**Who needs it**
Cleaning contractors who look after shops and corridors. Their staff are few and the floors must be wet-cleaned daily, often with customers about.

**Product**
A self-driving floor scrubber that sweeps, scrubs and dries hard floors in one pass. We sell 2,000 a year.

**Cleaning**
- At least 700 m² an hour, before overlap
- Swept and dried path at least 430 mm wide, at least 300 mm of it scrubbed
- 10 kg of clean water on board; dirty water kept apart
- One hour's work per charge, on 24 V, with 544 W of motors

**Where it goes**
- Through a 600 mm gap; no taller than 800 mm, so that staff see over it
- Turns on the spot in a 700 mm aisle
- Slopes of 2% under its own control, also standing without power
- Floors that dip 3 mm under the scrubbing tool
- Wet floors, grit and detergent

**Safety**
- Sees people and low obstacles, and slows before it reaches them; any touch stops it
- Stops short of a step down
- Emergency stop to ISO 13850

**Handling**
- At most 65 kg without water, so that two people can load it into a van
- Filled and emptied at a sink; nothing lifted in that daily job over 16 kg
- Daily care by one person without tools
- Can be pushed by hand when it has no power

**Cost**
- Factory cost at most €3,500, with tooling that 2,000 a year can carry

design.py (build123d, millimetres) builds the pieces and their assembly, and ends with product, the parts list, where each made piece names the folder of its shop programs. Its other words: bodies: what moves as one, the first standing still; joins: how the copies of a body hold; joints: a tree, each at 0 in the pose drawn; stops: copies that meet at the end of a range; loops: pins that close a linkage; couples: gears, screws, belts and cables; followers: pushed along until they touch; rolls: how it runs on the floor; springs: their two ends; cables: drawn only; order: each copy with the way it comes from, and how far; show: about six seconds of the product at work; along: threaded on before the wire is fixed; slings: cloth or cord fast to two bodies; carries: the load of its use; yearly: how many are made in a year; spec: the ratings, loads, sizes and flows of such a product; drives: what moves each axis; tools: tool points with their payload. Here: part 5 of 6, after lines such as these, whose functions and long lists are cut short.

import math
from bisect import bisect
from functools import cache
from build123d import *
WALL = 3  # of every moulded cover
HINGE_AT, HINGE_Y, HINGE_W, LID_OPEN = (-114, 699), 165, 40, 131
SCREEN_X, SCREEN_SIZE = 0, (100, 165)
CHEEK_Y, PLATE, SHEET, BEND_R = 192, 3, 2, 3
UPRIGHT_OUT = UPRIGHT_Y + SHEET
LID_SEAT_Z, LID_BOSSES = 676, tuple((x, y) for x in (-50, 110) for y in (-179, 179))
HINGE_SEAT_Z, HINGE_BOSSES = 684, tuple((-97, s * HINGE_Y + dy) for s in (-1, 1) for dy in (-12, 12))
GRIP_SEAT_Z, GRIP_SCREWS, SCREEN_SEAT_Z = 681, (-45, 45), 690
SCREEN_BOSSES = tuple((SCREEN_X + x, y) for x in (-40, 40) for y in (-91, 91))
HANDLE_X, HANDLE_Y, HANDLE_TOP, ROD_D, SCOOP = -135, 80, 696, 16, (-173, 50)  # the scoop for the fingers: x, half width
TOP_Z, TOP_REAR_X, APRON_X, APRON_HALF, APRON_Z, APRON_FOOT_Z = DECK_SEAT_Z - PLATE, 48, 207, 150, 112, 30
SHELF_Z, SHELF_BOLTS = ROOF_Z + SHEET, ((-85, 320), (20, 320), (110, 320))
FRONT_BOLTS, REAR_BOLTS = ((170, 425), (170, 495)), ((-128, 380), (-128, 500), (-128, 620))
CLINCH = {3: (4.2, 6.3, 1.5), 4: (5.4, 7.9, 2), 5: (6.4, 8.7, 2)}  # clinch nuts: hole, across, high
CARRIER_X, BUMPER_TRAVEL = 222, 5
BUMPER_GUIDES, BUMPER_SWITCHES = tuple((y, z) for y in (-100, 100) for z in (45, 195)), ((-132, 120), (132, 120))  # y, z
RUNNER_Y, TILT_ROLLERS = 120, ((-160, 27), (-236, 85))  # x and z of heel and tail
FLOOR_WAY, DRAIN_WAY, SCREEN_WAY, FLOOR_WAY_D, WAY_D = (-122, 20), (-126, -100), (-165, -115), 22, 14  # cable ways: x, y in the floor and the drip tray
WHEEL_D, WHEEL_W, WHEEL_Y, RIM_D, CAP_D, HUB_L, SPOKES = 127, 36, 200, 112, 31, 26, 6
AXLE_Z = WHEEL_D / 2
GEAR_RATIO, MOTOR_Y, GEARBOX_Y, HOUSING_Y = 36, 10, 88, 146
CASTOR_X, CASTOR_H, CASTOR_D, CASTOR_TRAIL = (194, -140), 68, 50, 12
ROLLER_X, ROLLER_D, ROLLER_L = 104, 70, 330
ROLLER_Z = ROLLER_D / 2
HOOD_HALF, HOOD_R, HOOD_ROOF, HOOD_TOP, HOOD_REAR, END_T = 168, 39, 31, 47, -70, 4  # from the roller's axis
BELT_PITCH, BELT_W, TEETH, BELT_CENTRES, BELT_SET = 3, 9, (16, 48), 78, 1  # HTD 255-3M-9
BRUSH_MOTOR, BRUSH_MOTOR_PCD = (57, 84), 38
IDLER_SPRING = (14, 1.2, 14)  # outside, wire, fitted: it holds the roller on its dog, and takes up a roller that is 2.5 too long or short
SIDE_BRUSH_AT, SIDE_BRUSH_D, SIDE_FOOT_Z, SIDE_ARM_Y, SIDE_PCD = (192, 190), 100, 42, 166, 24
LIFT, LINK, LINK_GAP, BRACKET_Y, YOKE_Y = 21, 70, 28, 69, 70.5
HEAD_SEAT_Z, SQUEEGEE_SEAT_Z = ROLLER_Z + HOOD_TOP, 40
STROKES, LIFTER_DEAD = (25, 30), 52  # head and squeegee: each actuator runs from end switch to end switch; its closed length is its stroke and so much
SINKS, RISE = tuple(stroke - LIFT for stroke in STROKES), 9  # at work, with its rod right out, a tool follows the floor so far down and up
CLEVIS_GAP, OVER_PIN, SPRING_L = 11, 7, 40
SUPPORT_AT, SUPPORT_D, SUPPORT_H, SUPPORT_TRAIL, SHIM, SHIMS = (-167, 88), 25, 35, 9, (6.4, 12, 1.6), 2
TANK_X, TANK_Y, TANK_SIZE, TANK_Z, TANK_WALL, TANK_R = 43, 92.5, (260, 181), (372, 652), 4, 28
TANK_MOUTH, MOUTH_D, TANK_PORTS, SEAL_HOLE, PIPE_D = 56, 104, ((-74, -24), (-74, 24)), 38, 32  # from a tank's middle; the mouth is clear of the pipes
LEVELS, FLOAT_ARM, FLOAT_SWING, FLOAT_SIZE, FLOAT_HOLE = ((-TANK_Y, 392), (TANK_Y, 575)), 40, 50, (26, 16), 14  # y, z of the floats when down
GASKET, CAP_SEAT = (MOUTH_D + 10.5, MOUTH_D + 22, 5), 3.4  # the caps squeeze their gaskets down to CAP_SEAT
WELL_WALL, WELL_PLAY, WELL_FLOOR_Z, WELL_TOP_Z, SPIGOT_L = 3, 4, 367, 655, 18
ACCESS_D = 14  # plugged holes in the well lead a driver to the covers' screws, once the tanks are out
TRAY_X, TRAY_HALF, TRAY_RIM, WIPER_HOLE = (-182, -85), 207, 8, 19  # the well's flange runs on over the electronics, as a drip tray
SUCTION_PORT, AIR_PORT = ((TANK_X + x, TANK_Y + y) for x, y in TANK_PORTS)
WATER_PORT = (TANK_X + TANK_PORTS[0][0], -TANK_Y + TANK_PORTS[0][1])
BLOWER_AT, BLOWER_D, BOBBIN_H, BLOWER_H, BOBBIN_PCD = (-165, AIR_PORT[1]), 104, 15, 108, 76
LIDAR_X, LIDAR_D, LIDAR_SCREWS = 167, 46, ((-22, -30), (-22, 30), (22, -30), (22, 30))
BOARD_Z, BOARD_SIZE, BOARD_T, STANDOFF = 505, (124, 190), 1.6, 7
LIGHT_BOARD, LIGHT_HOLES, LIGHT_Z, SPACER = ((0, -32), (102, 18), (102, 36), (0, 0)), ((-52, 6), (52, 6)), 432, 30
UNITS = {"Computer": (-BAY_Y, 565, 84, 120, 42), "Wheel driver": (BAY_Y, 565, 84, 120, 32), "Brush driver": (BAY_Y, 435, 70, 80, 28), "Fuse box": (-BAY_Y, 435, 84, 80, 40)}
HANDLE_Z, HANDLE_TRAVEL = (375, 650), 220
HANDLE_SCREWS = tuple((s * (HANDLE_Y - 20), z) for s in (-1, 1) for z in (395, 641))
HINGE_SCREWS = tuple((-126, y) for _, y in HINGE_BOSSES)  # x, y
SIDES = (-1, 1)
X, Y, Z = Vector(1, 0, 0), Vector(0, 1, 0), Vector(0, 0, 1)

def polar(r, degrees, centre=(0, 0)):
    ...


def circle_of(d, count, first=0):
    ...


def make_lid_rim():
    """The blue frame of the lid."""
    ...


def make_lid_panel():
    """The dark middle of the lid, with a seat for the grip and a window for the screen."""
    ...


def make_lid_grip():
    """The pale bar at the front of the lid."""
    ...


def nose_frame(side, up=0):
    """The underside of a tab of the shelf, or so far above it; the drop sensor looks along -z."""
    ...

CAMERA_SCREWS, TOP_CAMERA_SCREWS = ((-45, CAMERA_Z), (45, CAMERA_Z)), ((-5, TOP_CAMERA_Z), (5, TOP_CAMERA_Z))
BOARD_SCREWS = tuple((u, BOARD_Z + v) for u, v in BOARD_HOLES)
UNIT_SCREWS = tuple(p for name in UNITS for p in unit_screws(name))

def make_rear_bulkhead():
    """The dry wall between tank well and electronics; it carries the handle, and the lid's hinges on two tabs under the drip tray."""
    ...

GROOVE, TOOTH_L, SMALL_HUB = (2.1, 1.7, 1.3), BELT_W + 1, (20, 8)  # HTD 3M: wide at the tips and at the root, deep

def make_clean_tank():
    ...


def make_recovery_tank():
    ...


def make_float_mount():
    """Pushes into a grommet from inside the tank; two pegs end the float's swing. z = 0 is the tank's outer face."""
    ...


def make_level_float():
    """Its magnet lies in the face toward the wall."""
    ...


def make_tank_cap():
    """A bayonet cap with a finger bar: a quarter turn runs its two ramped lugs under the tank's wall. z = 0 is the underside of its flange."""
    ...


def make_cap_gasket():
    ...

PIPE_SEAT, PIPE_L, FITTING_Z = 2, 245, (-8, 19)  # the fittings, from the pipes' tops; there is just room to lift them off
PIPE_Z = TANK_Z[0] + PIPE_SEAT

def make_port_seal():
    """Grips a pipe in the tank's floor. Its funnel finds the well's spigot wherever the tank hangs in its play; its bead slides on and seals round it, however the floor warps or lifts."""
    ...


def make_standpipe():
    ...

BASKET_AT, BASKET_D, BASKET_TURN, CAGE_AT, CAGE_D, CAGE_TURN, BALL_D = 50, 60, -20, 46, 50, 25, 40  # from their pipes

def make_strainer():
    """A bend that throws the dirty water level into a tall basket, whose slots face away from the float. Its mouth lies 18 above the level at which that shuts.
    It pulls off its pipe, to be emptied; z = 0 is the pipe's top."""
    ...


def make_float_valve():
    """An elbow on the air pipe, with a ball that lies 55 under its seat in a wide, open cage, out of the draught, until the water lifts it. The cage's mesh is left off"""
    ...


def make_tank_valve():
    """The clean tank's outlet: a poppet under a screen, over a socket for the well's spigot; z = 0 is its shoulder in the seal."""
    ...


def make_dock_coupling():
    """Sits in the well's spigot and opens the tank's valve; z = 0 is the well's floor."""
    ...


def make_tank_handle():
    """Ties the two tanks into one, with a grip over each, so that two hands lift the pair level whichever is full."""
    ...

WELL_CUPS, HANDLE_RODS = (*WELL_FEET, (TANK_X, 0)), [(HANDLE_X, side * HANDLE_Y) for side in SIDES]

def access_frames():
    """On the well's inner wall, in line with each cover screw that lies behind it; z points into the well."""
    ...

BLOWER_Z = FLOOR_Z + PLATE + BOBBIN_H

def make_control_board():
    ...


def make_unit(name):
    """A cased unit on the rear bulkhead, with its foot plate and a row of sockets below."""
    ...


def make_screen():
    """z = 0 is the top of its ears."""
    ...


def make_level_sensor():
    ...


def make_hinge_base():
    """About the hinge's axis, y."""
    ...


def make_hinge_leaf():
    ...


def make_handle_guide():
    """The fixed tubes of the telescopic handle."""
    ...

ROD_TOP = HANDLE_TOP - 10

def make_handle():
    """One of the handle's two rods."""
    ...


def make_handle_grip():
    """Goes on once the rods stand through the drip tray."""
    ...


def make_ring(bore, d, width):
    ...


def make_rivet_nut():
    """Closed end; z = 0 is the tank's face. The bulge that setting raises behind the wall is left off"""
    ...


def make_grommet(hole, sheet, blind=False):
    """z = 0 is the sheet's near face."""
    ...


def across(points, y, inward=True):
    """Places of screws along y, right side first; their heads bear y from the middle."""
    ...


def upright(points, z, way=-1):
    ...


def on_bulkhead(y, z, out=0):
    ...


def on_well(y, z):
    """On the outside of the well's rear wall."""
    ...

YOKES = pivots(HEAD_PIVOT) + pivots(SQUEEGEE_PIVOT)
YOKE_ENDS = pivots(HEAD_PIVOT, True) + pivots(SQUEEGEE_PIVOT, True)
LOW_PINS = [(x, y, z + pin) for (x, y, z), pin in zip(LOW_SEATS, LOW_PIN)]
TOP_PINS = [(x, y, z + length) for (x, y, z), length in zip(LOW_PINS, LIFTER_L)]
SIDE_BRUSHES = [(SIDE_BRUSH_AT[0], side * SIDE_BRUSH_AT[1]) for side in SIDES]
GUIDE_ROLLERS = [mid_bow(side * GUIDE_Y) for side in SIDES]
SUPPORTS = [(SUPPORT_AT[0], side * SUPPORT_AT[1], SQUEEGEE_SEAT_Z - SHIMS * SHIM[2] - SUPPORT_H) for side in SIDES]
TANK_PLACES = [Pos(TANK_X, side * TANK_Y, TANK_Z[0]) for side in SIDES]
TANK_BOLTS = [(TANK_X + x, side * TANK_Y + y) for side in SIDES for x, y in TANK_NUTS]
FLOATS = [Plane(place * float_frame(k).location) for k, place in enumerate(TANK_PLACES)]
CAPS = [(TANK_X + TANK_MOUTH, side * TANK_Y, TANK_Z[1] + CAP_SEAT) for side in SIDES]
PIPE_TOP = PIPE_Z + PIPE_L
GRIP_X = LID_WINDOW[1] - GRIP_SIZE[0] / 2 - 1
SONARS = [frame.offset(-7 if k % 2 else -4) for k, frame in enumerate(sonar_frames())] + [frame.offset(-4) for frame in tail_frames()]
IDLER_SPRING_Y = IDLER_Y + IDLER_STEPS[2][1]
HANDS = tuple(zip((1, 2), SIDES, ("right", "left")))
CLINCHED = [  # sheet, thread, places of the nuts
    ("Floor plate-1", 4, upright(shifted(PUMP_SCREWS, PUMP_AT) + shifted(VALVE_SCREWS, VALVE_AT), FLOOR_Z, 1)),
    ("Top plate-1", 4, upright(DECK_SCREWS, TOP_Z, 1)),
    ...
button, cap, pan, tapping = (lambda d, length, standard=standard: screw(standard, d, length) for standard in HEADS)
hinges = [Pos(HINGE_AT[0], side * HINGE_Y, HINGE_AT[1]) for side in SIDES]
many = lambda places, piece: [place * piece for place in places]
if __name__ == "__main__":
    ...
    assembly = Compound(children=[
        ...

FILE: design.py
        Pos(*WATER_PORT, WELL_FLOOR_Z) * make_dock_coupling(),  # Dock coupling-1
        *many([on_well(*at) for at in LEVELS], make_level_sensor()),  # Level sensor
        TANK_PLACES[0] * make_clean_tank(),  # Clean tank-1
        TANK_PLACES[1] * make_recovery_tank(),  # Recovery tank-1
        *many([frame.reverse().location for frame in FLOATS], make_grommet(FLOAT_HOLE, TANK_WALL)),  # Float grommet
        *many([frame.location for frame in FLOATS], make_float_mount()),  # Float mount
        *many([frame.location for frame in FLOATS], make_level_float()),  # Level float
        *many([Pos(*at, TANK_Z[0]) for at in (WATER_PORT, SUCTION_PORT, AIR_PORT)], make_port_seal()),  # Port seal
        Pos(*WATER_PORT, PIPE_Z) * make_tank_valve(),  # Tank valve-1
        *many([Pos(*at, PIPE_Z) for at in (SUCTION_PORT, AIR_PORT)], make_standpipe()),  # Standpipe
        Pos(*SUCTION_PORT, PIPE_TOP) * Rot(0, 0, BASKET_TURN) * make_strainer(),  # Debris strainer-1
        Pos(*AIR_PORT, PIPE_TOP) * Rot(0, 0, CAGE_TURN) * make_float_valve(),  # Float valve-1
        *many([Pos(x, y, z - GASKET[2]) for x, y, z in CAPS], make_cap_gasket()),  # Cap gasket
        *many(map(Pos, CAPS), make_tank_cap()),  # Tank cap
        *many([Pos(*at, TANK_Z[1]) for at in TANK_BOLTS], make_rivet_nut()),  # Rivet nut
        Pos(TANK_X, 0, TANK_Z[1] + 1) * make_tank_handle(),  # Tank handle-1
        *many(upright(TANK_BOLTS, TANK_Z[1] + 1 + PLATE), button(5, 12)),  # Tank screw
        # electronics and handle
        make_rear_bulkhead(),  # Rear bulkhead-1
        *many(across(REAR_BOLTS, UPRIGHT_OUT), button(5, 8)),  # Rear bulkhead screw
        *many([on_bulkhead(y, z, -PLATE) for y, z in BOARD_SCREWS], make_ring(3, 4.2, STANDOFF + PLATE)),  # Standoff
        on_bulkhead(0, BOARD_Z, STANDOFF) * make_control_board(),  # Control board-1
        *many([on_bulkhead(y, z, STANDOFF + BOARD_T) for y, z in BOARD_SCREWS], button(3, 6)),  # Board screw
        on_bulkhead(*UNITS["Computer"][:2]) * make_unit("Computer"),  # Computer-1
        on_bulkhead(*UNITS["Wheel driver"][:2]) * make_unit("Wheel driver"),  # Wheel driver-1
        on_bulkhead(*UNITS["Brush driver"][:2]) * make_unit("Brush driver"),  # Brush driver-1
        on_bulkhead(*UNITS["Fuse box"][:2]) * make_unit("Fuse box"),  # Fuse box-1
        *many([on_bulkhead(y, z, 2) for y, z in UNIT_SCREWS], button(4, 8)),  # Unit screw
        make_handle_guide(),  # Handle guide-1
        *many(upright(HANDLE_RODS, 0), make_handle()),  # Handle
        make_handle_grip(),  # Handle grip-1
        *many(upright(HANDLE_RODS, HANDLE_TOP - 4), button(5, 16)),  # Grip screw
        *many([on_bulkhead(y, z, 3) for y, z in HANDLE_SCREWS], button(4, 8)),  # Handle screw
        # lid
        make_lid_rim(),  # Lid rim-1
        make_lid_panel(),  # Lid panel-1
        *many(upright(LID_BOSSES, LID_SEAT_Z - WALL, 1) + upright(HINGE_BOSSES, HINGE_SEAT_Z - 2, 1), tapping(4.8, 13)),  # Lid screw
        Pos(GRIP_X, 0, GRIP_SEAT_Z) * make_lid_grip(),  # Lid grip-1
        Pos(SCREEN_X, 0, SCREEN_SEAT_Z) * make_screen(),  # Touchscreen-1
        *many(upright([(GRIP_X, y) for y in GRIP_SCREWS], GRIP_SEAT_Z - WALL, 1) + upright(SCREEN_BOSSES, SCREEN_SEAT_Z - 2, 1), tapping(2.9, 9.5)),  # Small lid screw
        *many(hinges, make_hinge_base()),  # Hinge base
        *many(hinges, make_hinge_leaf()),  # Hinge leaf
        *many(upright(HINGE_SCREWS, WELL_TOP_Z + 2), button(4, 12)),  # Hinge screw
    ])


# ================================================================ the product
DARK, WHITE, BLUE = "#23272e plastic", "#ecebe8 plastic", "#1f9bd0 plastic"
STEEL, FRAME, ALLOY = "mild steel S235", "dark grey paint", "aluminium A380"


def made(material, finish, *names, **more):
    return {name: {"folder": name.lower().replace(" ", "_"), "material": material, "finish": finish, **more} for name in names}


def bought(what, *names, **more):
    return {name: {"bought": what, **more} for name in names}


def thread(d, start, end, male=False, pitch=None):
    return {"male": male, "d": d, "pitch": pitch or {3: 0.5, 4: 0.7, 5: 0.8, 6: 1, 10: 1.5}.get(d, 1), "from": list(start), "to": list(end)}


def taps(d, points, depth):
    return [thread(d, (*p, 0), (*p, depth)) for p in points]


def shank(d, length):
    return [thread(d, (0, 0, 0), (0, 0, -length), True)]


def copies(name, *numbers):
    return [f"{name}-{k}" for k in numbers]


def run(name, last, first=1):
    return copies(name, *range(first, last + 1))


def one(*names):
    return [f"{name}-1" for name in names]


def put(names, way=None, travel=30):
    step = {"put": [names] if isinstance(names, str) else names}
    return step if way is None else {**step, "from": list(way), "travel": travel}


def both_sides(name, each, way=1, first=1, travel=20):
    """Screws on the right, then on the left; way 1: they come from outside."""
    return [put(run(name, first + (k + 1) * each - 1, first + k * each), side * way * Y, travel) for k, side in enumerate(SIDES)]


def group(name, *steps):
    return {"group": name, "steps": list(steps)}


def bearing(name, k):
    return [f"{name} bearing inner ring-{k}", f"{name} bearing outer ring-{k}"]


def hinge(name, on, at, axis, **more):
    return {"name": name, "type": "hinge", "on": on, "moves": name, "at": list(at), "axis": list(axis), **more}


def slide(name, on, at, axis, travel, **more):
    return {"name": name, "type": "slide", "on": on, "moves": name, "at": list(at), "axis": list(axis), "range": [0, travel], **more}


GEARMOTOR = "brushless motor 42 mm 24 V 60 W 3000 rpm with encoder and planetary gearbox 36:1, cross-drilled 10 mm shaft"
ACTUATOR = "linear actuator 24 V 200 N {} mm stroke, self-locking lead screw, two limit switches"
PACK = "sealed lithium-ion battery pack 24 V 31 Ah with its battery management board (protection, balancing, charge cut-off), thermistor, 15 A charge fuse and webbing lifting strap"
SUPPORT, LEVEL_FLOAT = "stainless swivel castor 25 mm, 35 high, 150 N, stem M6x15", "swing float with magnet, 40 mm arm, push-in mount"
pieces = {
    **made("structural steel S355", FRAME, "Front hanger", "Rear hanger", "Lift bridge", "Side brush arm"),
    **made(STEEL, FRAME, "Floor plate", "Cheek", "Top plate", "Runner", "Top clevis", "Float clevis", "Squeegee clevis", "Head bracket", "Squeegee carrier", "Bumper carrier",
           "Battery cradle", "Right upright", "Left upright", "Shelf", "Front bulkhead", "Rear bulkhead"),
    **made(STEEL, "zinc steel", "Yoke"),
    **made(STEEL, "black paint", "Mop carrier", "Battery hatch"),
    **made("stainless steel 304", "stainless steel", "Rear strap", "Front strap", "Tank handle", "Drip tube"),
    **made("stainless steel 303", "stainless steel", "Axle", "Wheel hub", "Spindle", "Idler"),
    **made("aluminium 6061-T6", "aluminium", "Axle housing"),
    **made("aluminium 6063-T6", "aluminium", "Brush hood"),
    **made(ALLOY, "aluminium", "Belt case", "Belt cover", "End plate"),
    **made(ALLOY, FRAME, "Squeegee body"),
    **made("ABS", DARK, "Bumper", "Cliff pod", "Deck", "Slot roof", "Right side cover", "Left side cover", "Sensor belt", "Camera bezel", "Rear cover", "Hood", "Tank well", "Lid panel"),
    **made("PC-ABS", WHITE, "Front shell", "Right side panel", "Left side panel", "Rear door", "Side disc", "Lid grip"),
    **made("ABS", BLUE, "Lid rim", "Arch trim", "Tank cap"),
    **made("TPE", BLUE, "Hub cap"),
    **made("PC", "#e4e4e3 plastic", "Right corner lens", "Left corner lens"),
    **made("PC", "#d3d8dd plastic", "Light guide"),
    **made("acetal (POM)", BLUE, "Drive dog", "Guide roller"),
    **made("acetal (POM)", BLUE, "Tilt roller", folder="guide_roller"),
    **made("PA6-GF30", "#33363b plastic", "Wheel"),
    **made("TPU", "#45464a plastic", "Tyre"),
    **made("PP", BLUE, "Hopper"),
    **made("HDPE", "#c9d6dc plastic", "Clean tank"),
    **made("HDPE", "#6b7078 plastic", "Recovery tank"),
    **made("PVC", "grey plastic", "Standpipe"),
    **made("rubber EPDM", "#24272c rubber", "Sonar sleeve", "Corner sleeve", "Port seal", "Hopper lip"),
    **made("rubber NR", "#2f6b52 rubber", "Rear blade", "Front blade"),  # cut flat; drawn as the straps bow them, without the lip that the floor bends over
    **made("foam", "black foam", "Battery pad", "Silencer", "Cap gasket", "Exhaust gasket"),  # the silencer is open-celled, the others closed-cell EPDM
    **made("stainless steel 304", "stainless steel", "Lift spring", "Bumper spring", "Idler spring"),
    **made("FR4", "green", "Control board", "Light board"),
    **bought(GEARMOTOR, "Wheel motor", finish="black paint", material="steel", grams=480),
    **bought(GEARMOTOR, "Wheel motor rotor", finish="steel", material="steel", grams=170),
    **bought(GEARMOTOR, "Gearbox", finish="steel", material="steel", grams=430),
    **bought(GEARMOTOR, "Gearbox output", finish="steel", material="steel", grams=110),
    **bought("brushless motor 57 mm 24 V 100 W 2400 rpm", "Brush motor", finish="black paint", material="steel", grams=850, threads=taps(4, circle_of(BRUSH_MOTOR_PCD, 4, 45), -8)),
    **bought("brushless motor 57 mm 24 V 100 W 2400 rpm", "Brush motor rotor", finish="steel", material="steel", grams=300),
    **bought("sealed gear motor 32 mm 24 V 12 W 25:1", "Side brush motor", finish="steel", material="steel", grams=210, threads=taps(3, circle_of(SIDE_PCD, 2), 7)),
    **bought("sealed gear motor 32 mm 24 V 12 W 25:1", "Side brush shaft", finish="steel", material="steel", grams=9),
    **bought(ACTUATOR.format(STROKES[0]), "Head actuator", finish="black plastic", material="aluminium", grams=185),
    **bought(ACTUATOR.format(STROKES[0]), "Head rod", finish="stainless steel", material="stainless steel", grams=33),
    **bought(ACTUATOR.format(STROKES[1]), "Lift actuator", finish="black plastic", material="aluminium", grams=190),
    **bought(ACTUATOR.format(STROKES[1]), "Lift rod", finish="stainless steel", material="stainless steel", grams=35),
    **bought("bypass vacuum motor 24 V 300 W, brushless, with fan and driver", "Blower", finish="black plastic", material="aluminium", grams=1000, threads=taps(4, circle_of(BOBBIN_PCD, 3, 90), 8)),
    **bought("bypass vacuum motor 24 V 300 W, brushless, with fan and driver", "Blower fan", finish="aluminium", material="aluminium", grams=250),
    **bought("lidar 2D 5 V 3 W with its scan motor", "Lidar", finish="black plastic", material="PC", grams=130),
    **bought("lidar 2D 5 V 3 W with its scan motor", "Lidar head", finish="#15171b plastic", material="PC", grams=60),
    **bought("sprung swivel castor 50 mm, 100 N preload, 6 mm travel, stem M10", "Castor stem", finish="zinc steel", material="steel", grams=60, threads=[thread(10, (0, 0, CASTOR_H), (0, 0, CASTOR_H + 15), True)]),
    **bought("sprung swivel castor 50 mm, 100 N preload, 6 mm travel, stem M10", "Castor fork", finish="zinc steel", material="steel", grams=80),
    **bought("sprung swivel castor 50 mm, 100 N preload, 6 mm travel, stem M10", "Castor wheel", finish="grey plastic", material="TPU", grams=45),
    **bought(SUPPORT, "Support stem", finish="stainless steel", material="stainless steel", grams=13, threads=[thread(6, (0, 0, SUPPORT_H), (0, 0, SUPPORT_H + 15), True)]),
    **bought(SUPPORT, "Support fork", finish="stainless steel", material="stainless steel", grams=14),
    **bought(SUPPORT, "Support wheel", finish="grey plastic", material="PA6", grams=6),
    **bought("telescopic handle with its own lock, 220 mm", "Handle guide", finish="aluminium", material="aluminium", grams=260),
    **bought("telescopic handle with its own lock, 220 mm", "Handle", finish="aluminium", material="aluminium", grams=70, threads=[thread(5, (0, 0, ROD_TOP), (0, 0, ROD_TOP - 12))]),
    **bought("screw-on grip for the telescopic handle", "Handle grip", finish=DARK, material="PA6", grams=100),
    **bought("torque hinge 40 mm 2 N m", "Hinge base", "Hinge leaf", finish="stainless steel", material="stainless steel", grams=25),
    **bought("sealed plunger switch M12 24 V 1 A, trips at 1 mm of 8", "Bumper switch", finish="black plastic", material="PA6", grams=18, threads=[thread(12, (0, 0, 0), (0, 0, 7.5), True)]),
    **bought("sealed plunger switch M12 24 V 1 A, trips at 1 mm of 8", "Switch plunger", finish="steel", material="steel", grams=3),
    **bought(PACK, "Battery", finish="black plastic", material="ABS", grams=5580),
    **bought(PACK, "Battery strap", finish="black fabric", material="fabric", grams=15),
    **bought("navigation computer 12 V 10 W with modem and inertial sensor", "Computer", finish="black paint", material="aluminium", grams=650),
    **bought("dual brushless servo driver 24 V 2 x 10 A, CAN, with torque-off input, dynamic-brake relays and resistors, and terminals for a brake release", "Wheel driver", finish="black paint", material="aluminium", grams=380),
    **bought("brushless driver 24 V 12 A, CAN", "Brush driver", finish="black paint", material="aluminium", grams=200),
    **bought("fuse and relay box 24 V for an XT90 battery lead: main fuse 40 A, contactor 50 A with mirror contact, branch fuses 20, 15, 10 and 7.5 A, minus bus", "Fuse box", finish="black plastic", material="PA6", grams=380),
    **bought("stereo depth camera 5 V 2 W, USB", "Stereo camera", finish="#17181c plastic", material="aluminium", grams=190, threads=taps(4, [(y, 0) for y, _ in CAMERA_SCREWS], 8)),
    **bought("camera module 5 V, USB", "Top camera", finish="#101114 plastic", material="ABS", grams=12, threads=taps(3, [(y, 0) for y, _ in TOP_CAMERA_SCREWS], 8)),
    **bought("code reading camera 5 V, USB", "Code camera", finish="#101114 plastic", material="ABS", grams=20),
    **bought("waterproof ultrasonic sensor pair 5 V, CAN", "Ultrasonic pair", finish="#17181c plastic", material="ABS", grams=22),
    **bought("waterproof ultrasonic sensor pair 5 V, CAN", "Transducer ring", finish="#9a9da2 rubber", material="silicone", grams=1),
    **bought("infrared distance sensor 5 V, 20 to 500 mm", "Cliff sensor", finish="#101114 plastic", material="ABS", grams=4),
    **bought("self-adhesive potted Hall switch 5 V, 2 mT, sees the float's magnet at 25 mm", "Level sensor", finish="white plastic", material="ABS", grams=5),
    **bought(LEVEL_FLOAT, "Float mount", finish="white plastic", material="PP", grams=2),
    **bought(LEVEL_FLOAT, "Level float", finish="white plastic", material="PP", grams=5),
    **bought("touchscreen 7 inch 12 V 4 W", "Touchscreen", finish="#15171b plastic", material="glass", grams=280),
    **bought("emergency stop button 22 mm, 2 NC, 24 V 10 A", "Stop button", finish="red plastic", material="PA6", grams=55, threads=shank(22, 10)),

    **bought("latching push switch 22 mm, 2 NC and 1 NO, 24 V 10 A", "Brake release", finish="black plastic", material="PA6", grams=45, threads=shank(22, 10)),
    **bought("latching push button 16 mm 24 V 8 A", "Power button", finish="stainless steel", material="stainless steel", grams=20, threads=shank(16, 10)),
    **bought("three-pole socket 20 mm with cap and inhibit pin, for the plug-in charger 29.4 V 10 A", "Charge socket", finish="black plastic", material="PA6", grams=25, threads=shank(20, 10)),
    **{name: {"bought": f"panel nut M{d}x1", "finish": "zinc steel", "material": "brass", "threads": taps(d, [(0, 0)], 4)} for name, d in (("Stop button nut", 22), ("Release nut", 22), ("Power button nut", 16), ("Socket nut", 20), ("Switch nut", 12))},
    **bought("diaphragm pump 24 V 6 W, 150 ml/min, 6 mm push-in ports", "Pump", finish="black plastic", material="PP", grams=260),
    **bought("solenoid valve 24 V 3 W, normally closed, 6 mm push-in ports", "Water valve", finish="white plastic", material="PP", grams=90),
    **bought("tank outlet valve 32 mm with stainless screen", "Tank valve", finish="white plastic", material="PP", grams=12),
    **bought("dock for the tank valve, 22 mm, with its own O-ring and a 6 mm push-in port", "Dock coupling", finish="white plastic", material="ABS", grams=9),
    **bought("pipe bend with debris basket, slips onto 32 mm pipe", "Debris strainer", finish="white plastic", material="TPE", grams=75),
    **bought("float shut-off for 32 mm pipe, 40 mm ball of 15 g", "Float valve", finish="white plastic", material="PVC", grams=95),
    **bought("rubber plug for a 13 mm hole", "Well plug", finish="black rubber", material="rubber EPDM"),
    **bought(f"blanking grommet for a {ACCESS_D} mm hole in {WELL_WALL} mm sheet", "Access plug", finish="black rubber", material="rubber EPDM"),
    **bought(f"sealing grommet for a {FLOAT_HOLE} mm hole in a {TANK_WALL} mm tank wall", "Float grommet", finish="black rubber", material="rubber EPDM"),
    **bought("elbow 90 degrees, 28 mm cement socket to 28 mm hose spigot", "Port elbow", finish="black plastic", material="ABS", grams=22),
    **bought("rubber foot 20 x 20 with steel washer, for M4", "Back rest", finish="black rubber", material="rubber EPDM"),
    **bought("formed 90 degree elbow hose 27 mm bore, legs 112 and 61", "Air hose", finish="grey rubber", material="rubber EPDM", grams=80),
    **bought("corrugated vacuum hose 27 mm bore, 380 long, with cuffs 36 x 35", "Suction hose", finish="grey rubber", material="rubber EPDM", grams=110),
    **bought("worm-drive hose clamp DIN 3017 25-40", "Hose clamp", finish="stainless steel", material="stainless steel", grams=14),
    **{name: {"bought": f"cable grommet for a {d} mm hole in {t} mm sheet", "finish": "black rubber", "material": "rubber EPDM"}
       for name, d, t in (("Floor grommet", FLOOR_WAY_D, PLATE), ("Bulkhead grommet", WAY_D, PLATE), ("Cable grommet", WAY_D, SHEET), ("Rod wiper", WIPER_HOLE, WALL))},
    **bought("brass compression elbow 6 mm", "Brass elbow", finish="brass", material="brass"),
    **bought("silicone end cap 6 mm", "Tube cap", finish="black rubber", material="silicone"),
    **bought("roller brush 70 x 330, nylon tufts", "Roller brush", finish="#1d1f24 plastic", material="nylon bristle", grams=420),  # here and on the side brush, core and hub are hard PP
    **bought("side brush 100 mm, nylon tufts, for 6 mm D shaft", "Side brush", finish="#1d1f24 plastic", material="nylon bristle", grams=30),
    **bought("microfibre dry mop 500 mm with hook tape, cut to a 340 mm radius", "Mop", finish="#f0dccb fabric", material="fabric", grams=120),
    **bought("toothed belt HTD 255-3M-9", "Toothed belt", finish="black rubber", material="rubber CR", grams=6),
    **bought("toothed pulley HTD 3M, 16 teeth, 9 wide, bore 8, with set screw hole", "Motor pulley", finish="aluminium", material="aluminium", threads=[thread(4, (SMALL_HUB[0] / 2, 0, SMALL_HUB[1] / 2), (4, 0, SMALL_HUB[1] / 2))]),
    **bought("toothed pulley HTD 3M, 48 teeth, 9 wide, bore 10, with keyway", "Roller pulley", finish="aluminium", material="aluminium"),
    **bought("pot magnet 40 x 13.5 x 5, two holes", "Hopper magnet", finish="nickel", material="steel"),
    **bought("rubber bobbin 15 x 15, M4 male and female", "Rubber bobbin", finish="black rubber", material="rubber NR", grams=7, threads=[thread(4, (0, 0, 0), (0, 0, 7)), thread(4, (0, 0, BOBBIN_H), (0, 0, BOBBIN_H + 6), True)]),
    **bought("shaft seal 17 x 30 x 5", "Axle seal", finish="black rubber", material="rubber NBR"),
    **bought("shaft seal 10 x 18 x 4", "Spindle seal", finish="black rubber", material="rubber NBR"),
    **bought("shaft seal 13 x 26 x 5", "Idler seal", finish="black rubber", material="rubber NBR"), **bought("ORING 16x2", "Idler ring", material="rubber NBR"),
    **bought("flanged polymer bush 6 x 8 x 4", "Yoke bush", finish="grey plastic", material="PA6"),
    **bought("flanged polymer bush 7 x 9 x 4", "Bumper bush", finish="grey plastic", material="PA6"),
    **bought("low-head shoulder screw 6 x 5, M5", "Frame pivot", "Tool pivot", "Roller pivot", "Tilt pivot", finish="stainless steel", material="stainless steel", threads=shank(5, 9.5)),
    **bought("low-head shoulder screw 6 x 16, M5", "Bumper guide", finish="stainless steel", material="stainless steel", threads=shank(5, 9.5)),
    **bought("grooved clevis pin 5 x 15, hardened", "Clevis pin", finish="zinc steel", material="steel"),
    **bought("knurled thumb screw DIN 464 M4x12", "Thumb screw", finish="stainless steel", material="stainless steel", threads=shank(4, 12)),
    **bought("knurled thumb screw DIN 464 M4x12", "Blade screw", finish="brass", material="brass", threads=shank(4, 12)),
    **bought("star knob 22 mm, M6x15", "Squeegee knob", finish=BLUE, material="PA6", grams=10, threads=shank(6, 15)),
    **bought("closed rivet nut M5", "Rivet nut", finish="stainless steel", material="stainless steel", threads=[thread(5, (0, 0, 1), (0, 0, -12))]),
    **bought("hexagon spacer M3x30", "Light spacer", finish="brass", material="brass", threads=taps(3, [(0, 0)], SPACER)),
    **bought("parallel key DIN 6885 3 x 3 x 10", "Key", finish="steel", material="steel"),
    **bought("thick washer DIN 7349 M6", "Wheel washer", finish="stainless steel", material="stainless steel"),
    # the ball bearings are the sealed kind, 2RS, and the roller's are stainless
    **bought("BEARING 6003", "Axle bearing inner ring", "Axle bearing outer ring"),
    **bought("BEARING 6000", "Roller bearing inner ring", "Roller bearing outer ring", finish="stainless steel"),
    **bought("ISO7040 M10", "Castor nut"), **bought("ISO7040 M6", "Support nut", finish="stainless steel"), **bought("ISO7089 M6", "Support shim", finish="stainless steel"),
    **bought("ISO7040 M5", "Frame pivot nut", "Tool pivot nut", "Tilt pivot nut", "Guide nut"), **bought("FOOT 20x8", "Buffer"),
    **bought("ISO7089 M4", "Dog washer"), **bought("DIN6799 4", "Pin clip"), **bought("ISO2338 3x12", "Dowel"),
    **bought("STANDOFF M3x10", "Standoff"), **{f"M{d} clinch nut": {"bought": f"CLINCH M{d}"} for d in CLINCH}, **bought("ISO2338 4x20", "Axle pin"), **bought("ISO4026 M4x6", "Pulley set screw"),
    **bought("ISO4762 M4x10", "Motor screw", "Dog screw"), **bought("ISO4762 M4x12", "Case screw"), **bought("ISO4762 M4x16", "Gearbox screw"), **bought("ISO4762 M4x20", "Cover screw"),
    **bought("ISO7380 M3x6", "Magnet screw", "Light board screw", "Board screw", "Nose sensor screw"), **bought("ISO7380 M3x8", "Side motor screw", "Sensor screw", "Lidar screw"),
    **bought("ISO7380 M4x6", "Roof screw"), **bought("ISO4762 M4x45", "Rest screw"), **bought("ISO7380 M4x12", "Hinge screw", finish="stainless steel"), **bought("ISO7380 M5x16", "Grip screw", finish="blackened steel"),
    **bought("ISO7380 M4x8", "Camera screw", "Rear screw", "Bobbin screw", "Pump screw", "Well screw", "Handle screw", "Unit screw"), **bought("ISO7380 M4x8", "Deck screw", finish="blackened steel"),
    **bought("ISO7380 M5x8", "Arm screw", "Upright screw", "Shelf screw", "Front bulkhead screw", "Rear bulkhead screw"), **bought("ISO7380 M5x10", "Head screw"),
    **bought("ISO7380 M5x12", "Tank screw", finish="stainless steel"), **bought("ISO7380 M4x20", "Hatch screw", finish="blackened steel"),
    **bought("ISO7380 M6x12", "Drive screw"), **bought("ISO7380 M6x16", "Wheel screw"), **bought("ISO7045 M4x8", "Bumper screw", finish="blackened steel"),
    **bought("WOOD 4x16", "Keeper screw", finish="stainless steel"), **bought("countersunk counter disc 18 x 2 for magnets", "Keeper", finish="nickel", material="steel"),
    **bought("TAPPING 4.8x13", "Side cover screw", "Disc screw", "Belt screw", "Panel screw", "Face screw", "Lid screw"), **bought("TAPPING 2.9x9.5", "Cliff screw", "Small lid screw"),
}

# each clinch nut, its sheet, and the side that it comes from
NUTS = [(f"M{d} clinch nut-{n}", sheet, tuple(round(v, 4) + 0 for v in Plane(place).z_dir))
        for d in CLINCH for n, (sheet, place) in enumerate(((sheet, place) for sheet, size, places in CLINCHED if size == d for place in places), 1)]
LIFTS = ((1, "head"), (2, "squeegee"))
ACTUATORS = (one("Head actuator", "Head rod"), one("Lift actuator", "Lift rod"))
TANKS = one("Clean tank", "Recovery tank")
CASTORS = ((1, "front"), (2, "rear"))
bodies = {
    "frame": ["Floor plate-1"],
    "head": [*one("Brush hood", "Head bracket", "Float clevis", "Belt case", "Belt cover", "Brush motor", "Spindle seal", "Idler seal", "End plate", "Drip tube", "Brass elbow", "Tube cap", "Hopper", "Hopper lip", "Clevis pin", "Pin clip"),
             *run("Head screw", 4), *run("Case screw", 3), *run("Cover screw", 4), *run("Dowel", 4), *run("Motor screw", 4), *run("Roller bearing outer ring", 3), *run("Thumb screw", 2), *run("Hopper magnet", 2),
             *run("Magnet screw", 4), *run("Keeper", 2), *run("Keeper screw", 2), *run("Tool pivot", 4), *run("Tool pivot nut", 4)],
    "roller": [*one("Roller brush", "Spindle", "Key", "Roller pulley", "Drive dog", "Dog washer", "Dog screw", "Idler", "Idler ring", "Idler spring"), *run("Roller bearing inner ring", 3)],
    "brush rotor": one("Brush motor rotor", "Motor pulley", "Pulley set screw"),
    "squeegee": [*one("Squeegee carrier", "Squeegee body", "Rear blade", "Front blade", "Rear strap", "Front strap", "Mop carrier", "Mop", "Squeegee clevis"), "Clevis pin-2", "Pin clip-2", *run("Tool pivot", 8, 5), *run("Tool pivot nut", 8, 5),
                 *run("Blade screw", 8), *run("Squeegee knob", 2), *run("Roller pivot", 2), *run("Support stem", 2), *run("Support shim", 2 * SHIMS), *run("Support nut", 2)],
    "bumper": [*one("Bumper carrier", "Bumper"), *run("Bumper bush", 4), *run("Bumper screw", 7), *run("Cliff pod", 2), *run("Cliff sensor", 2), *run("Cliff screw", 4), *run("Arch trim", 2),
               *(nut for nut, sheet, _ in NUTS if sheet == "Bumper carrier-1")],
    "lid": [*one("Lid rim", "Lid panel", "Lid grip", "Touchscreen"), *run("Lid screw", 8), *run("Small lid screw", 6), *run("Hinge leaf", 2)],
    "tanks": [*one("Clean tank", "Recovery tank", "Tank valve", "Debris strainer", "Float valve", "Tank handle"), *run("Port seal", 3), *run("Standpipe", 2), *run("Rivet nut", 8), *run("Tank screw", 8),
              *run("Float grommet", 2), *run("Float mount", 2)],
    "fan": ["Blower fan-1"], "lidar scan": ["Lidar head-1"], "handle": [*run("Handle", 2), "Handle grip-1", *run("Grip screw", 2)],
}
bodies["head"].append("Toothed belt-1")
joints = [
    hinge("fan", "frame", (*BLOWER_AT, BLOWER_Z + 40), Z),
    hinge("lidar scan", "frame", (LIDAR_X, 0, SHELF_Z - 20), Z),
    slide("bumper", "frame", (CARRIER_X, 0, 160), -X, BUMPER_TRAVEL),
    hinge("lid", "frame", (HINGE_AT[0], 0, HINGE_AT[1]), -Y, range=[0, LID_OPEN], holds_by=["Hinge base-1", "Hinge leaf-1"]),
    slide("tanks", "frame", (TANK_X, 0, TANK_Z[0]), Z, 300, comes_out=True, after={"lid": 100}, holds_by="hand"),
    slide("handle", "frame", (HANDLE_X, 0, HANDLE_Z[1]), Z, HANDLE_TRAVEL, holds_by=["Handle guide-1", "Handle-1"]),
]
loops, couples, followers, springs, joins, drives, stops = [], [], [], [], [], [], []
for k, tool in LIFTS:
    lower, upper = 2 * k - 1, 2 * k
    for name, n in ((f"{tool} lower yoke", lower), (f"{tool} upper yoke", upper)):
        bodies[name] = [f"Yoke-{n}", *run("Yoke bush", 4 * n, 4 * n - 3)]
        joints.append(hinge(name, "frame", (YOKES[n - 1][0], 0, YOKES[n - 1][1]), Y))
        joins += [[bush_copy, f"Yoke-{n}", "press"] for bush_copy in bodies[name][1:]]
    bodies[f"{tool} actuator"], bodies[f"{tool} lift"] = ([name] for name in ACTUATORS[k - 1])
    joints += [hinge(tool, f"{tool} lower yoke", (YOKE_ENDS[lower - 1][0], 0, YOKE_ENDS[lower - 1][1]), Y), hinge(f"{tool} actuator", "frame", TOP_PINS[k - 1], Y),
               slide(f"{tool} lift", f"{tool} actuator", LOW_PINS[k - 1], Z, LIFT, range=[-SINKS[k - 1], LIFT], holds_by=ACTUATORS[k - 1])]
    loops += [{"between": [f"{tool} upper yoke", tool], "at": [YOKE_ENDS[upper - 1][0], 0, YOKE_ENDS[upper - 1][1]], "axis": list(Y)}, {"between": [f"{tool} lift", tool], "at": list(LOW_PINS[k - 1]), "axis": list(Y)}]
    x, y, z = LOW_PINS[k - 1]
    springs.append({"copy": f"Lift spring-{k}", "from": [f"{tool} actuator", [x, y, z + OVER_PIN + SPRING_L]], "to": [tool, [x, y, z + OVER_PIN]]})
    drives.append({"joint": f"{tool} lift", "by": ACTUATORS[k - 1], "rated": 200, "peak": 300, "speed": 8, "brake": True})
joints += [hinge("roller", "head", (ROLLER_X, 0, ROLLER_Z), Y), hinge("brush rotor", "head", (ROLLER_X, HOOD_HALF, ROLLER_Z + BELT_CENTRES), Y)]
couples.append({"follows": "brush rotor", "drive": "roller", "between": ["Motor pulley-1", "Roller pulley-1"], "belt": "Toothed belt-1"})
drives += [{"joint": "roller", "by": one("Brush motor", "Brush motor rotor"), "rated": 1.1, "peak": 2.4, "speed": 4800},
           {"joint": "fan", "by": one("Blower", "Blower fan"), "rated": 0.13, "peak": 0.2, "speed": 108000},
           {"joint": "lidar scan", "by": one("Lidar", "Lidar head"), "rated": 0.003, "peak": 0.01, "speed": 3600}]
for k, side, hand in HANDS:
    wheel, brush = f"{hand} wheel", f"{hand} side brush"
    bodies[wheel] = [*(f"{name}-{k}" for name in ("Wheel", "Wheel hub", "Tyre", "Hub cap", "Wheel washer", "Wheel screw", "Axle", "Axle pin", "Gearbox output")), *run("Axle bearing inner ring", 2 * k, 2 * k - 1)]
    bodies |= {f"{hand} rotor": [f"Wheel motor rotor-{k}"], brush: [f"Side brush-{k}", f"Side brush shaft-{k}"], f"{hand} guide roller": [f"Guide roller-{k}"], f"{hand} plunger": [f"Switch plunger-{k}"]}
    joints += [hinge(wheel, "frame", (0, side * (WHEEL_Y + WHEEL_W / 2), AXLE_Z), Y), hinge(f"{hand} rotor", "frame", (0, side * GEARBOX_Y, AXLE_Z), Y), hinge(brush, "frame", (*SIDE_BRUSHES[k - 1], SIDE_FOOT_Z), -side * Z),
               hinge(f"{hand} guide roller", "squeegee", (*GUIDE_ROLLERS[k - 1], SQUEEGEE_SEAT_Z + 5), Z), slide(f"{hand} plunger", "frame", (APRON_X, *BUMPER_SWITCHES[k - 1]), -X, BUMPER_TRAVEL + 3)]
    couples.append({"follows": f"{hand} rotor", "drive": wheel, "ratio": GEAR_RATIO, "between": [f"Wheel motor rotor-{k}", f"Gearbox output-{k}"], "unit": True})
    followers.append({"joint": f"{hand} plunger", "between": [f"Switch plunger-{k}", "Bumper carrier-1"], "toward": -1})
    drives += [{"joint": wheel, "by": [f"Wheel motor-{k}", f"Wheel motor rotor-{k}"], "rated": 5.5, "peak": 11, "speed": 450}, {"joint": brush, "by": [f"Side brush motor-{k}", f"Side brush shaft-{k}"], "rated": 0.5, "peak": 1, "speed": 900}]
    joins += [[f"Cheek-{k}", "Floor plate-1", "weld"], [f"Cheek-{k}", "Top plate-1", "weld"], [f"Cheek-{k}", "Battery cradle-1", "weld"], [f"Runner-{k}", "Floor plate-1", "weld"],
              [f"Wheel-{k}", f"Wheel hub-{k}", "overmould"], [f"Tyre-{k}", f"Wheel-{k}", "glue"], [f"Hub cap-{k}", f"Wheel-{k}", "press"], [f"Axle pin-{k}", f"Axle-{k}", "press"], [f"Axle seal-{k}", f"Axle housing-{k}", "press"],
              *([f"Axle bearing inner ring-{n}", f"Axle-{k}", "press"] for n in (2 * k - 1, 2 * k)), [f"Side brush-{k}", f"Side brush shaft-{k}", "clamp"], [f"Cliff pod-{k}", "Bumper-1", "glue"], [f"Arch trim-{k}", "Bumper-1", "glue"],
              [f"{hand.title()} corner lens-1", "Front shell-1", "glue"], [f"Level sensor-{k}", "Tank well-1", "glue"], [f"Keeper-{k}", f"Hopper magnet-{k}", "magnet"], [f"Dowel-{k}", "Belt case-1", "press"],
              [f"Dowel-{k + 2}", "Brush hood-1", "press"], [f"Rod wiper-{k}", "Tank well-1", "snap"],
              [f"Standpipe-{k}", f"Port seal-{k + 1}", "press"], [f"Port seal-{k + 1}", "Recovery tank-1", "press"], [f"Cap gasket-{k}", f"Tank cap-{k}", "glue"],
              *([name, TANKS[k - 1], "crimp"] for name in run("Rivet nut", 4 * k, 4 * k - 3)), [f"Float grommet-{k}", TANKS[k - 1], "snap"], [f"Float mount-{k}", f"Float grommet-{k}", "press"],
              [f"Port elbow-{k}", "Tank well-1", "glue"]]
    for n, (end, (x, z)) in enumerate(zip(("heel", "tail"), TILT_ROLLERS), 2 * k - 1):
        bodies[f"{hand} {end} roller"] = [f"Tilt roller-{n}"]
        joints.append(hinge(f"{hand} {end} roller", "frame", (x, side * (RUNNER_Y + PLATE + 2), z), Y))
    bodies[f"{hand} cap"] = [f"Tank cap-{k}", f"Cap gasket-{k}"]
    joints.append(hinge(f"{hand} cap", "tanks", CAPS[k - 1], Z, holds_by=[f"Cap gasket-{k}", TANKS[k - 1]]))  # at a quarter turn it also lifts out
    bodies |= {f"{hand} float": [f"Level float-{k}"], f"{hand} support swivel": [f"Support fork-{k}"], f"{hand} support castor": [f"Support wheel-{k}"]}
    x, y, z = SUPPORTS[k - 1]
    joints += [hinge(f"{hand} float", "tanks", FLOATS[k - 1].offset(12).origin, -FLOATS[k - 1].z_dir, range=[0, FLOAT_SWING], holds_by="load"),
               hinge(f"{hand} support swivel", "squeegee", (x, y, z + SUPPORT_H - 5), Z), hinge(f"{hand} support castor", f"{hand} support swivel", (x - SUPPORT_TRAIL, y, z + SUPPORT_D / 2), Y)]
    stops += [{"joint": f"{hand} float", "at": at, "between": [f"Level float-{k}", f"Float mount-{k}"]} for at in (0, FLOAT_SWING)]
for k, end in CASTORS:
    bodies |= {f"{end} swivel": [f"Castor fork-{k}"], f"{end} castor": [f"Castor wheel-{k}"]}
    joints += [hinge(f"{end} swivel", "frame", (CASTOR_X[k - 1], 0, CASTOR_H - 10), Z), hinge(f"{end} castor", f"{end} swivel", (CASTOR_X[k - 1] - CASTOR_TRAIL, 0, CASTOR_D / 2), Y)]
springs += [{"copy": f"Bumper spring-{k}", "from": ["frame", [APRON_X, y, z]], "to": ["bumper", [CARRIER_X - SHEET, y, z]]} for k, (y, z) in enumerate(BUMPER_GUIDES, 1)]
springs.append({"copy": "Idler spring-1", "from": ["roller", [ROLLER_X, IDLER_SPRING_Y, ROLLER_Z]], "to": ["roller", [ROLLER_X, IDLER_SPRING_Y + IDLER_SPRING[2], ROLLER_Z]]})
ACCESS_PLUGS = run("Access plug", len(access_frames()))
SLEEVES = ["Sonar sleeve-1", "Corner sleeve-1", "Sonar sleeve-2", "Corner sleeve-2", "Sonar sleeve-3", "Sonar sleeve-4", "Sonar sleeve-5"]  # the last two in the rear door
joins += [
    # The screws of wheels, dog, pulley, motors and gearboxes go in with threadlocker, which has no join of its own
    # MIG fillet welds
    ["Front hanger-1", "Top plate-1", "weld"], ["Rear hanger-1", "Floor plate-1", "weld"], ["Lift bridge-1", "Floor plate-1", "weld"], ["Top clevis-1", "Top plate-1", "weld"], ["Top clevis-2", "Lift bridge-1", "weld"],
    ["Float clevis-1", "Head bracket-1", "weld"], ["Squeegee clevis-1", "Squeegee carrier-1", "weld"],
    ["Roller bearing outer ring-1", "Belt case-1", "press"], ["Roller bearing outer ring-3", "End plate-1", "press"], ["Roller bearing inner ring-1", "Spindle-1", "press"], ["Roller bearing inner ring-2", "Spindle-1", "press"],
    ["Roller bearing inner ring-3", "Idler-1", "press"], ["Spindle seal-1", "Belt case-1", "press"], ["Idler seal-1", "End plate-1", "press"],
    ["Idler ring-1", "Idler-1", "press"], ["Idler ring-1", "Roller brush-1", "press"], ["Idler spring-1", "Idler-1", "press"], ["Hopper lip-1", "Hopper-1", "snap"],
    ["Drip tube-1", "Brush hood-1", "glue"], ["Tube cap-1", "Drip tube-1", "press"],
    ["Brass elbow-1", "Drip tube-1", "crimp"],  # its nut draws an olive onto the tube
    ["Mop-1", "Mop carrier-1", "glue"],  # only the hook tape is stuck on; the pad pulls off it
    ["Light guide-1", "Front shell-1", "glue"], ["Code camera-1", "Side disc-1", "glue"], *([name, "Rear cover-1", "glue"] for name in one("Silencer", "Exhaust gasket")), *([name, "Battery hatch-1", "glue"] for name in run("Battery pad", 2)),
    *([name, "Top plate-1", "glue"] for name in run("Buffer", 4)),
    ["Air hose-1", "Blower-1", "press"], ["Air hose-1", "Port elbow-1", "press"], ["Suction hose-1", "Port elbow-2", "press"], ["Dock coupling-1", "Tank well-1", "glue"],
    *([name, "Tank well-1", "press"] for name in run("Well plug", len(WELL_CUPS))), *([name, "Tank well-1", "snap"] for name in ACCESS_PLUGS),
    ["Port seal-1", "Clean tank-1", "press"], ["Tank valve-1", "Port seal-1", "press"], ["Debris strainer-1", "Standpipe-1", "press"], ["Float valve-1", "Standpipe-2", "glue"],
    *([name, "Bumper carrier-1", "press"] for name in run("Bumper bush", 4)), *([name, "Rear bulkhead-1", "press"] for name in run("Standoff", 6)),
    *([nut, sheet, "press"] for nut, sheet, _ in NUTS), ["Floor grommet-1", "Floor plate-1", "snap"],
    ["Cable grommet-1", "Shelf-1", "snap"], ["Cable grommet-2", "Right upright-1", "snap"], *([name, "Rear bulkhead-1", "snap"] for name in run("Bulkhead grommet", 2)), ["Bulkhead grommet-3", "Floor plate-1", "snap"],
    *([f"Hose clamp-{k}", name, "clamp"] for k, name in enumerate(one("Air hose", "Air hose", "Suction hose"), 1)),
    *([name, "Sensor belt-1", "glue"] for name in SLEEVES[:5]), *([name, "Rear door-1", "glue"] for name in SLEEVES[5:]), *([f"Ultrasonic pair-{k}", name, "press"] for k, name in enumerate(SLEEVES, 1)),
]


def nutted(sheet):
    """A sheet, then its clinch nuts."""
    ways = sorted({way for _, host, way in NUTS if host == sheet})
    return [put(sheet), *(put([nut for nut, *at in NUTS if at == [sheet, way]], way, 8) for way in ways)]


def drive_steps(k, side, hand):
    out = side * Y
    return [
        group(f"{hand} axle", put(f"Axle-{k}"), put(bearing("Axle", 2 * k - 1), -out), put(bearing("Axle", 2 * k), out, 50)),
        group(f"{hand} drive", put([f"{name}-{k}" for name in ("Wheel motor", "Wheel motor rotor", "Gearbox", "Gearbox output")]), put(f"@{hand} axle", out), put(f"Axle pin-{k}", X, 25), put(f"Axle housing-{k}", out, 85),
              *({"put": [f"Gearbox screw-{4 * k - 3 + n}"], "path": [list(-out * 20), [x, 0, -side * z]]} for n, (x, z) in enumerate(circle_of(50, 4))), put(f"Axle seal-{k}", out, 40)),
        {"put": [f"@{hand} drive"], "path": [list(-out * 6), [0, 0, -80]]}, put(run("Drive screw", 4 * k, 4 * k - 3), out, 15)]


def yoke_steps(n):
    return group(f"yoke {n}", put(f"Yoke-{n}"), *both_sides("Yoke bush", 2, -1, 4 * n - 3, 8))


def pivot_steps(name, first):
    return [*both_sides(name, 1, 1, first), *both_sides(f"{name} nut", 1, -1, first, 8)]


def linkage_steps(k, tool, bracket, clevis_copy):
    """A tool's bracket with its clevis and both yokes."""
    lower, upper = 2 * k - 1, 2 * k
    return [yoke_steps(lower), yoke_steps(upper),
            group(f"{tool} linkage", put(bracket), put(clevis_copy, Z), put(f"@yoke {lower}", X, 60), *pivot_steps("Tool pivot", 4 * k - 3), put(f"@yoke {upper}", Z, 40), *pivot_steps("Tool pivot", 4 * k - 1))]


def actuator_steps(k):
    return [put(f"Lift spring-{k}", Z, 50), put(ACTUATORS[k - 1], Z, 70), put(f"Clevis pin-{k}", Y, 20), put(f"Pin clip-{k}", -X, 12)]


def hanging_steps(k):
    """The pivots' nuts come in under the apron, or from behind the wheel motors."""
    way = lambda level: ([[0, 0, -17 - level * LINK_GAP], [60, 0, 0]], [[60, 0, 0], [0, 0, -130]])[k - 1]
    nuts = [{"put": [f"Frame pivot nut-{4 * k - 3 + 2 * level + n}"], "path": [[0, -20 * side, 0], *way(level)]} for level in (1, 0) for n, side in enumerate(SIDES)]
    return [*both_sides("Frame pivot", 1, 1, 4 * k - 3), *both_sides("Frame pivot", 1, 1, 4 * k - 1), *nuts, put(f"Clevis pin-{k + 2}", Y, 20), put(f"Pin clip-{k + 2}", -X, 12)]


def through_mouth(name, port, length, turn):
    """A fitting is lifted off its pipe, and carried across until its middle lies under the tank's mouth."""
    x, y = polar((length - 19) / 2, turn, port)
    return {"put": [name], "path": [[0, 0, 0.5 - FITTING_Z[0]], [TANK_MOUTH - x, -y, 0], [0, 0, 170]]}


def float_steps(k):
    """The grommet goes in from outside; the float comes in by the mouth, and is pushed into it."""
    frame = FLOATS[k - 1]
    return [put(f"Float grommet-{k}", -frame.z_dir, 10), {"put": [f"Float mount-{k}", f"Level float-{k}"], "path": [list(frame.z_dir * 10), [CAPS[k - 1][0] - frame.origin.X - 20, -10, 0], [0, 0, TANK_Z[1] - LEVELS[k - 1][1] + 20]]}]


def support_steps(k):
    shims = run("Support shim", SHIMS * k, SHIMS * (k - 1) + 1)
    return [group(f"support {k}", put([f"Support {name}-{k}" for name in ("stem", "fork", "wheel")]), *(put(shim, Z, 20) for shim in shims)), put(f"@support {k}", -Z), put(f"Support nut-{k}", Z, 12)]


order = [
    *nutted("Floor plate-1"), put("Rear hanger-1", -Z), put(run("Runner", 2), -Z), group("bridge", put("Lift bridge-1"), put("Top clevis-2", -Z)), put("@bridge", Z),
    *(step for k, side, hand in HANDS for step in (group(f"{hand} cheek", *nutted(f"Cheek-{k}")), put(f"@{hand} cheek", side * Y))), group("cradle", *nutted("Battery cradle-1")), put("@cradle", Z, 70),
    group("top", *nutted("Top plate-1"), put("Front hanger-1", -Z), put("Top clevis-1", -Z)), put("@top", Z, 170),
    *(step for hand in HANDS for step in drive_steps(*hand)),
    *both_sides("Tilt roller", 2), *both_sides("Tilt pivot", 2), *both_sides("Tilt pivot nut", 2, -1, travel=8),
    # Brush head. To empty the hopper or change the roller, the tanks come out, the lifts rise, and squeegee and mop come off by their two knobs;
    # the robot then tips back over its heel rollers, and lies on its tail rollers and back rests, so that the lifts carry none of its weight
    *linkage_steps(1, "head", "Head bracket-1", "Float clevis-1"),
    group("brush motor", put(one("Brush motor", "Brush motor rotor")), put("Motor pulley-1", Y), put("Pulley set screw-1", X, 10)),
    # Each bearing is pressed onto its shaft by the inner ring first. The spindle's then goes into the case by its outer ring, and the idler's drops into the end plate, warmed to 80 C
    group("spindle", put("Spindle-1"), put(bearing("Roller", 1), -Y, 35)),
    group("belt drive", put("Belt case-1"), put("Spindle seal-1", Y), put("@spindle", Y, 50), put(run("Dowel", 2), Y), put("@brush motor", -Y), put(run("Motor screw", 4), Y), put("Key-1", X, 5),
          put("Roller pulley-1", Y), {"put": ["Toothed belt-1"], "in_place": "wound"},  # an endless belt, slipped on while the motor is slack in its slots
          put(bearing("Roller", 2), Y), put("Belt cover-1", Y), put(run("Cover screw", 4), Y), put("Drive dog-1", -Y), put("Dog washer-1", -Y), put("Dog screw-1", -Y)),
    group("idler", put("Idler-1"), put("Idler ring-1", Y, 16), put("Idler spring-1", Y, 10), put("Idler seal-1", -Y), put(bearing("Roller", 3), -Y)),
    group("roller end", put("End plate-1"), put("@idler", Y)),
    group("hopper", put("Hopper-1"), put("Hopper lip-1", Z, 60), put(run("Keeper", 2), Z), put(run("Keeper screw", 2), Z)),
    group("brush head", put("Brush hood-1"), put(run("Dowel", 4, 3), -Y), put("Drip tube-1", Y, 360), put("Tube cap-1", -Y), put(run("Hopper magnet", 2), -Z), put(run("Magnet screw", 4), -Z), put("@head linkage", Z), put(run("Head screw", 4), Z, 12),
          put("@belt drive", Y, 100), put(run("Case screw", 3), Y), put("Brass elbow-1", Y), put("Roller brush-1", -Y, 340), put("@roller end", -Y, 40), put(run("Thumb screw", 2), -Y), *actuator_steps(1)),
    put("@brush head", -Z, 220), *hanging_steps(1), put("@hopper", -Z, 70),
    *linkage_steps(2, "squeegee", "Squeegee carrier-1", "Squeegee clevis-1"), group("squeegee lift", put("@squeegee linkage"), *actuator_steps(2), *support_steps(1), *support_steps(2)),
    put("@squeegee lift", -X, 120), *hanging_steps(2),
    *(step for k, _ in CASTORS for step in (put([f"Castor {name}-{k}" for name in ("stem", "fork", "wheel")], -Z), {"put": [f"Castor nut-{k}"], "path": [[0, 0, 14], [70, 0, 0], [0, 0, -110]]})),
    *(step for k, side, hand in HANDS for step in (
        group(f"{hand} brush drive", *nutted(f"Side brush arm-{k}"), put([f"Side brush motor-{k}", f"Side brush shaft-{k}"], Z), put(run("Side motor screw", 2 * k, 2 * k - 1), -Z)),
        put(f"@{hand} brush drive", X, 50), put(run("Arm screw", 2 * k, 2 * k - 1), Z), put(f"Side brush-{k}", -Z), put([f"Bumper switch-{k}", f"Switch plunger-{k}"], -X, 20), put(f"Switch nut-{k}", X))),
    put(run("Buffer", 4), X), put(run("Bumper spring", 4), X), group("carrier", *nutted("Bumper carrier-1"), put(run("Bumper bush", 4), X)), put("@carrier", X, 160), put(run("Bumper guide", 4), X), put(run("Guide nut", 4), -X, 10),
    # pump and upper frame
    put(["Floor grommet-1", "Bulkhead grommet-3"], Z), put("Pump-1", Z, 100), put("Water valve-1", Z, 100), put(run("Pump screw", 6), Z, 12), put("Deck-1", Z), put(run("Deck screw", 2), Z),
    # The battery and its hatch go in from above, before the shelf; its plug goes in from the rear bay, just before the rear cover.
    # To change it, that cover comes off and the plug out; the hatch is undone with an offset key, and the pack leaves through the lidar slot by its strap
    put(one("Battery", "Battery strap"), Z, 70), group("hatch", put("Battery hatch-1"), put(run("Battery pad", 2), -Z)), put("@hatch", Z), put(run("Hatch screw", 4), Z),
    *(step for _, side, hand in HANDS for step in (group(f"{hand} upright", *nutted(f"{hand.title()} upright-1")), put(f"@{hand} upright", side * Y, 50))), *both_sides("Upright screw", 4), put("Cable grommet-2", -Y),
    group("shelf", *nutted("Shelf-1"), put("Cable grommet-1", X), put("Slot roof-1", -Z), put(run("Roof screw", 4), -Z), put(one("Lidar", "Lidar head"), -Z, 12), put(run("Lidar screw", 4), -Z, 10),
          put(run("Cliff sensor", 4, 3), nose_frame(1).z_dir, 12), put(run("Nose sensor screw", 4), nose_frame(1).z_dir, 10)), put("@shelf", X, 340), *both_sides("Shelf screw", 3),
    group("cameras", *nutted("Front bulkhead-1"), put("Stereo camera-1", X), put(run("Camera screw", 2), -X), put("Top camera-1", X), put(run("Light spacer", 2), X), put(run("Sensor screw", 4), -X), put("Light board-1", X), put(run("Light board screw", 2), X)),
    put("@cameras", X, 50), *both_sides("Front bulkhead screw", 2),
    group("electronics", *nutted("Rear bulkhead-1"), put(run("Bulkhead grommet", 2), -X), put(run("Standoff", 6), X), put("Control board-1", -X), put(run("Board screw", 6), -X), put(one(*UNITS), -X), put(run("Unit screw", 16), -X, 10),
          put(["Handle guide-1", *run("Handle", 2)], -X), put(run("Handle screw", 4), -X)),
    put("@electronics", Z, 320), *both_sides("Rear bulkhead screw", 3),
    # covers, screwed from inside
    put("Right side cover-1", -Y, 50), put("Left side cover-1", Y, 50), *both_sides("Side cover screw", 3, -1), *both_sides("Side cover screw", 1, -1, 7),
    group("disc", put("Side disc-1"), put("Code camera-1", Y)), put("@disc", -Y, 50), put(run("Disc screw", 2), Y, 15),
    *(group(f"sonar {k}", put(name), put([f"Ultrasonic pair-{k}", *run("Transducer ring", 2 * k, 2 * k - 1)], -SONARS[k - 1].z_dir)) for k, name in enumerate(SLEEVES, 1)),
    group("belt", put("Sensor belt-1"), *(put(f"@sonar {k}", frame.z_dir) for k, frame in enumerate(SONARS[:5], 1))), put("@belt", X, 150), put(run("Belt screw", 4), -X, 15),
    # air and water
    group("blower", put(one("Blower", "Blower fan")), put(run("Rubber bobbin", 3), -Z)), {"put": ["@blower"], "path": [[0, -10, 0], [-100, 0, 0]]}, put(run("Bobbin screw", 3), -Z, 12),
    group("well", put("Tank well-1"), put("Dock coupling-1", Z, 40), put(run("Port elbow", 2), -Z), put(run("Level sensor", 2), -X), put(run("Rod wiper", 2), Z)), put("@well", Z, 380), put(run("Well screw", 4), Z, 70),
    # both hoses are clamped to the elbows on the bench, and bend as they go in with the well; here they are laid after it
    put("Hose clamp-1", Z, 20), {"put": copies("Hose clamp", 2, 3), "path": [[-26, 0, 0], [0, 0, -3], [-160, 0, 0]]}, {"put": ["Air hose-1"], "in_place": "threaded"}, {"put": ["Suction hose-1"], "in_place": "threaded"},
    put(run("Well plug", len(WELL_CUPS)), Z), put("Handle grip-1", Z), put(run("Grip screw", 2), Z),
    # The white covers and the bezel are screwed on through the well's wall, and come off the same way; the cameras' bulkhead then comes off by its four side screws
    put("Right side panel-1", -Y, 50), put("Left side panel-1", Y, 50), *both_sides("Panel screw", 4, -1, travel=30),
    group("face", put("Front shell-1"), put(one("Right corner lens", "Left corner lens"), -X, 110), put("Light guide-1", X)), put("@face", X, 120), put("Camera bezel-1", X, 60), put(run("Face screw", 8), -X, 35),
    *(put(name, frame.z_dir, 10) for name, frame in zip(ACCESS_PLUGS, access_frames())),
    # tanks and lid
    *(group(f"port {k}", put(f"Port seal-{k}"), put(name, Z)) for k, name in enumerate(["Tank valve-1", *run("Standpipe", 2)], 1)),
    group("clean tank", put("Clean tank-1"), *float_steps(1), put("@port 1", -Z, 50), put(run("Rivet nut", 4), Z)),
    group("recovery tank", put("Recovery tank-1"), *float_steps(2), put("@port 2", -Z, 260), put("@port 3", -Z, 260), put(run("Rivet nut", 8, 5), Z),
          through_mouth("Float valve-1", TANK_PORTS[1], CAGE_AT + CAGE_D / 2, CAGE_TURN), through_mouth("Debris strainer-1", TANK_PORTS[0], BASKET_AT + BASKET_D / 2, BASKET_TURN)),
    group("dual tank", put("Tank handle-1"), put("@clean tank", -Z), put(run("Tank screw", 4), Z), put("@recovery tank", -Z), put(run("Tank screw", 8, 5), Z),
          *(step for k, _, hand in HANDS for step in (group(f"{hand} cap", put(f"Tank cap-{k}"), put(f"Cap gasket-{k}", -Z)), {**put(f"@{hand} cap", Z, 20), "turn": {"at": list(CAPS[k - 1]), "axis": list(Z), "angle": 90}}))),
    put("@dual tank", Z, 320),
    group("lid", put("Lid rim-1"), put("Lid panel-1", -Z), put(run("Lid screw", 4), -Z), put("Lid grip-1", Z), put("Touchscreen-1", -Z), put(run("Small lid screw", 6), -Z),
          *(put([f"Hinge base-{k}", f"Hinge leaf-{k}"], -Z) for k in (1, 2)), put(run("Lid screw", 8, 5), -Z)), put("@lid", Z, 60), put(run("Hinge screw", 4), Z, 14),
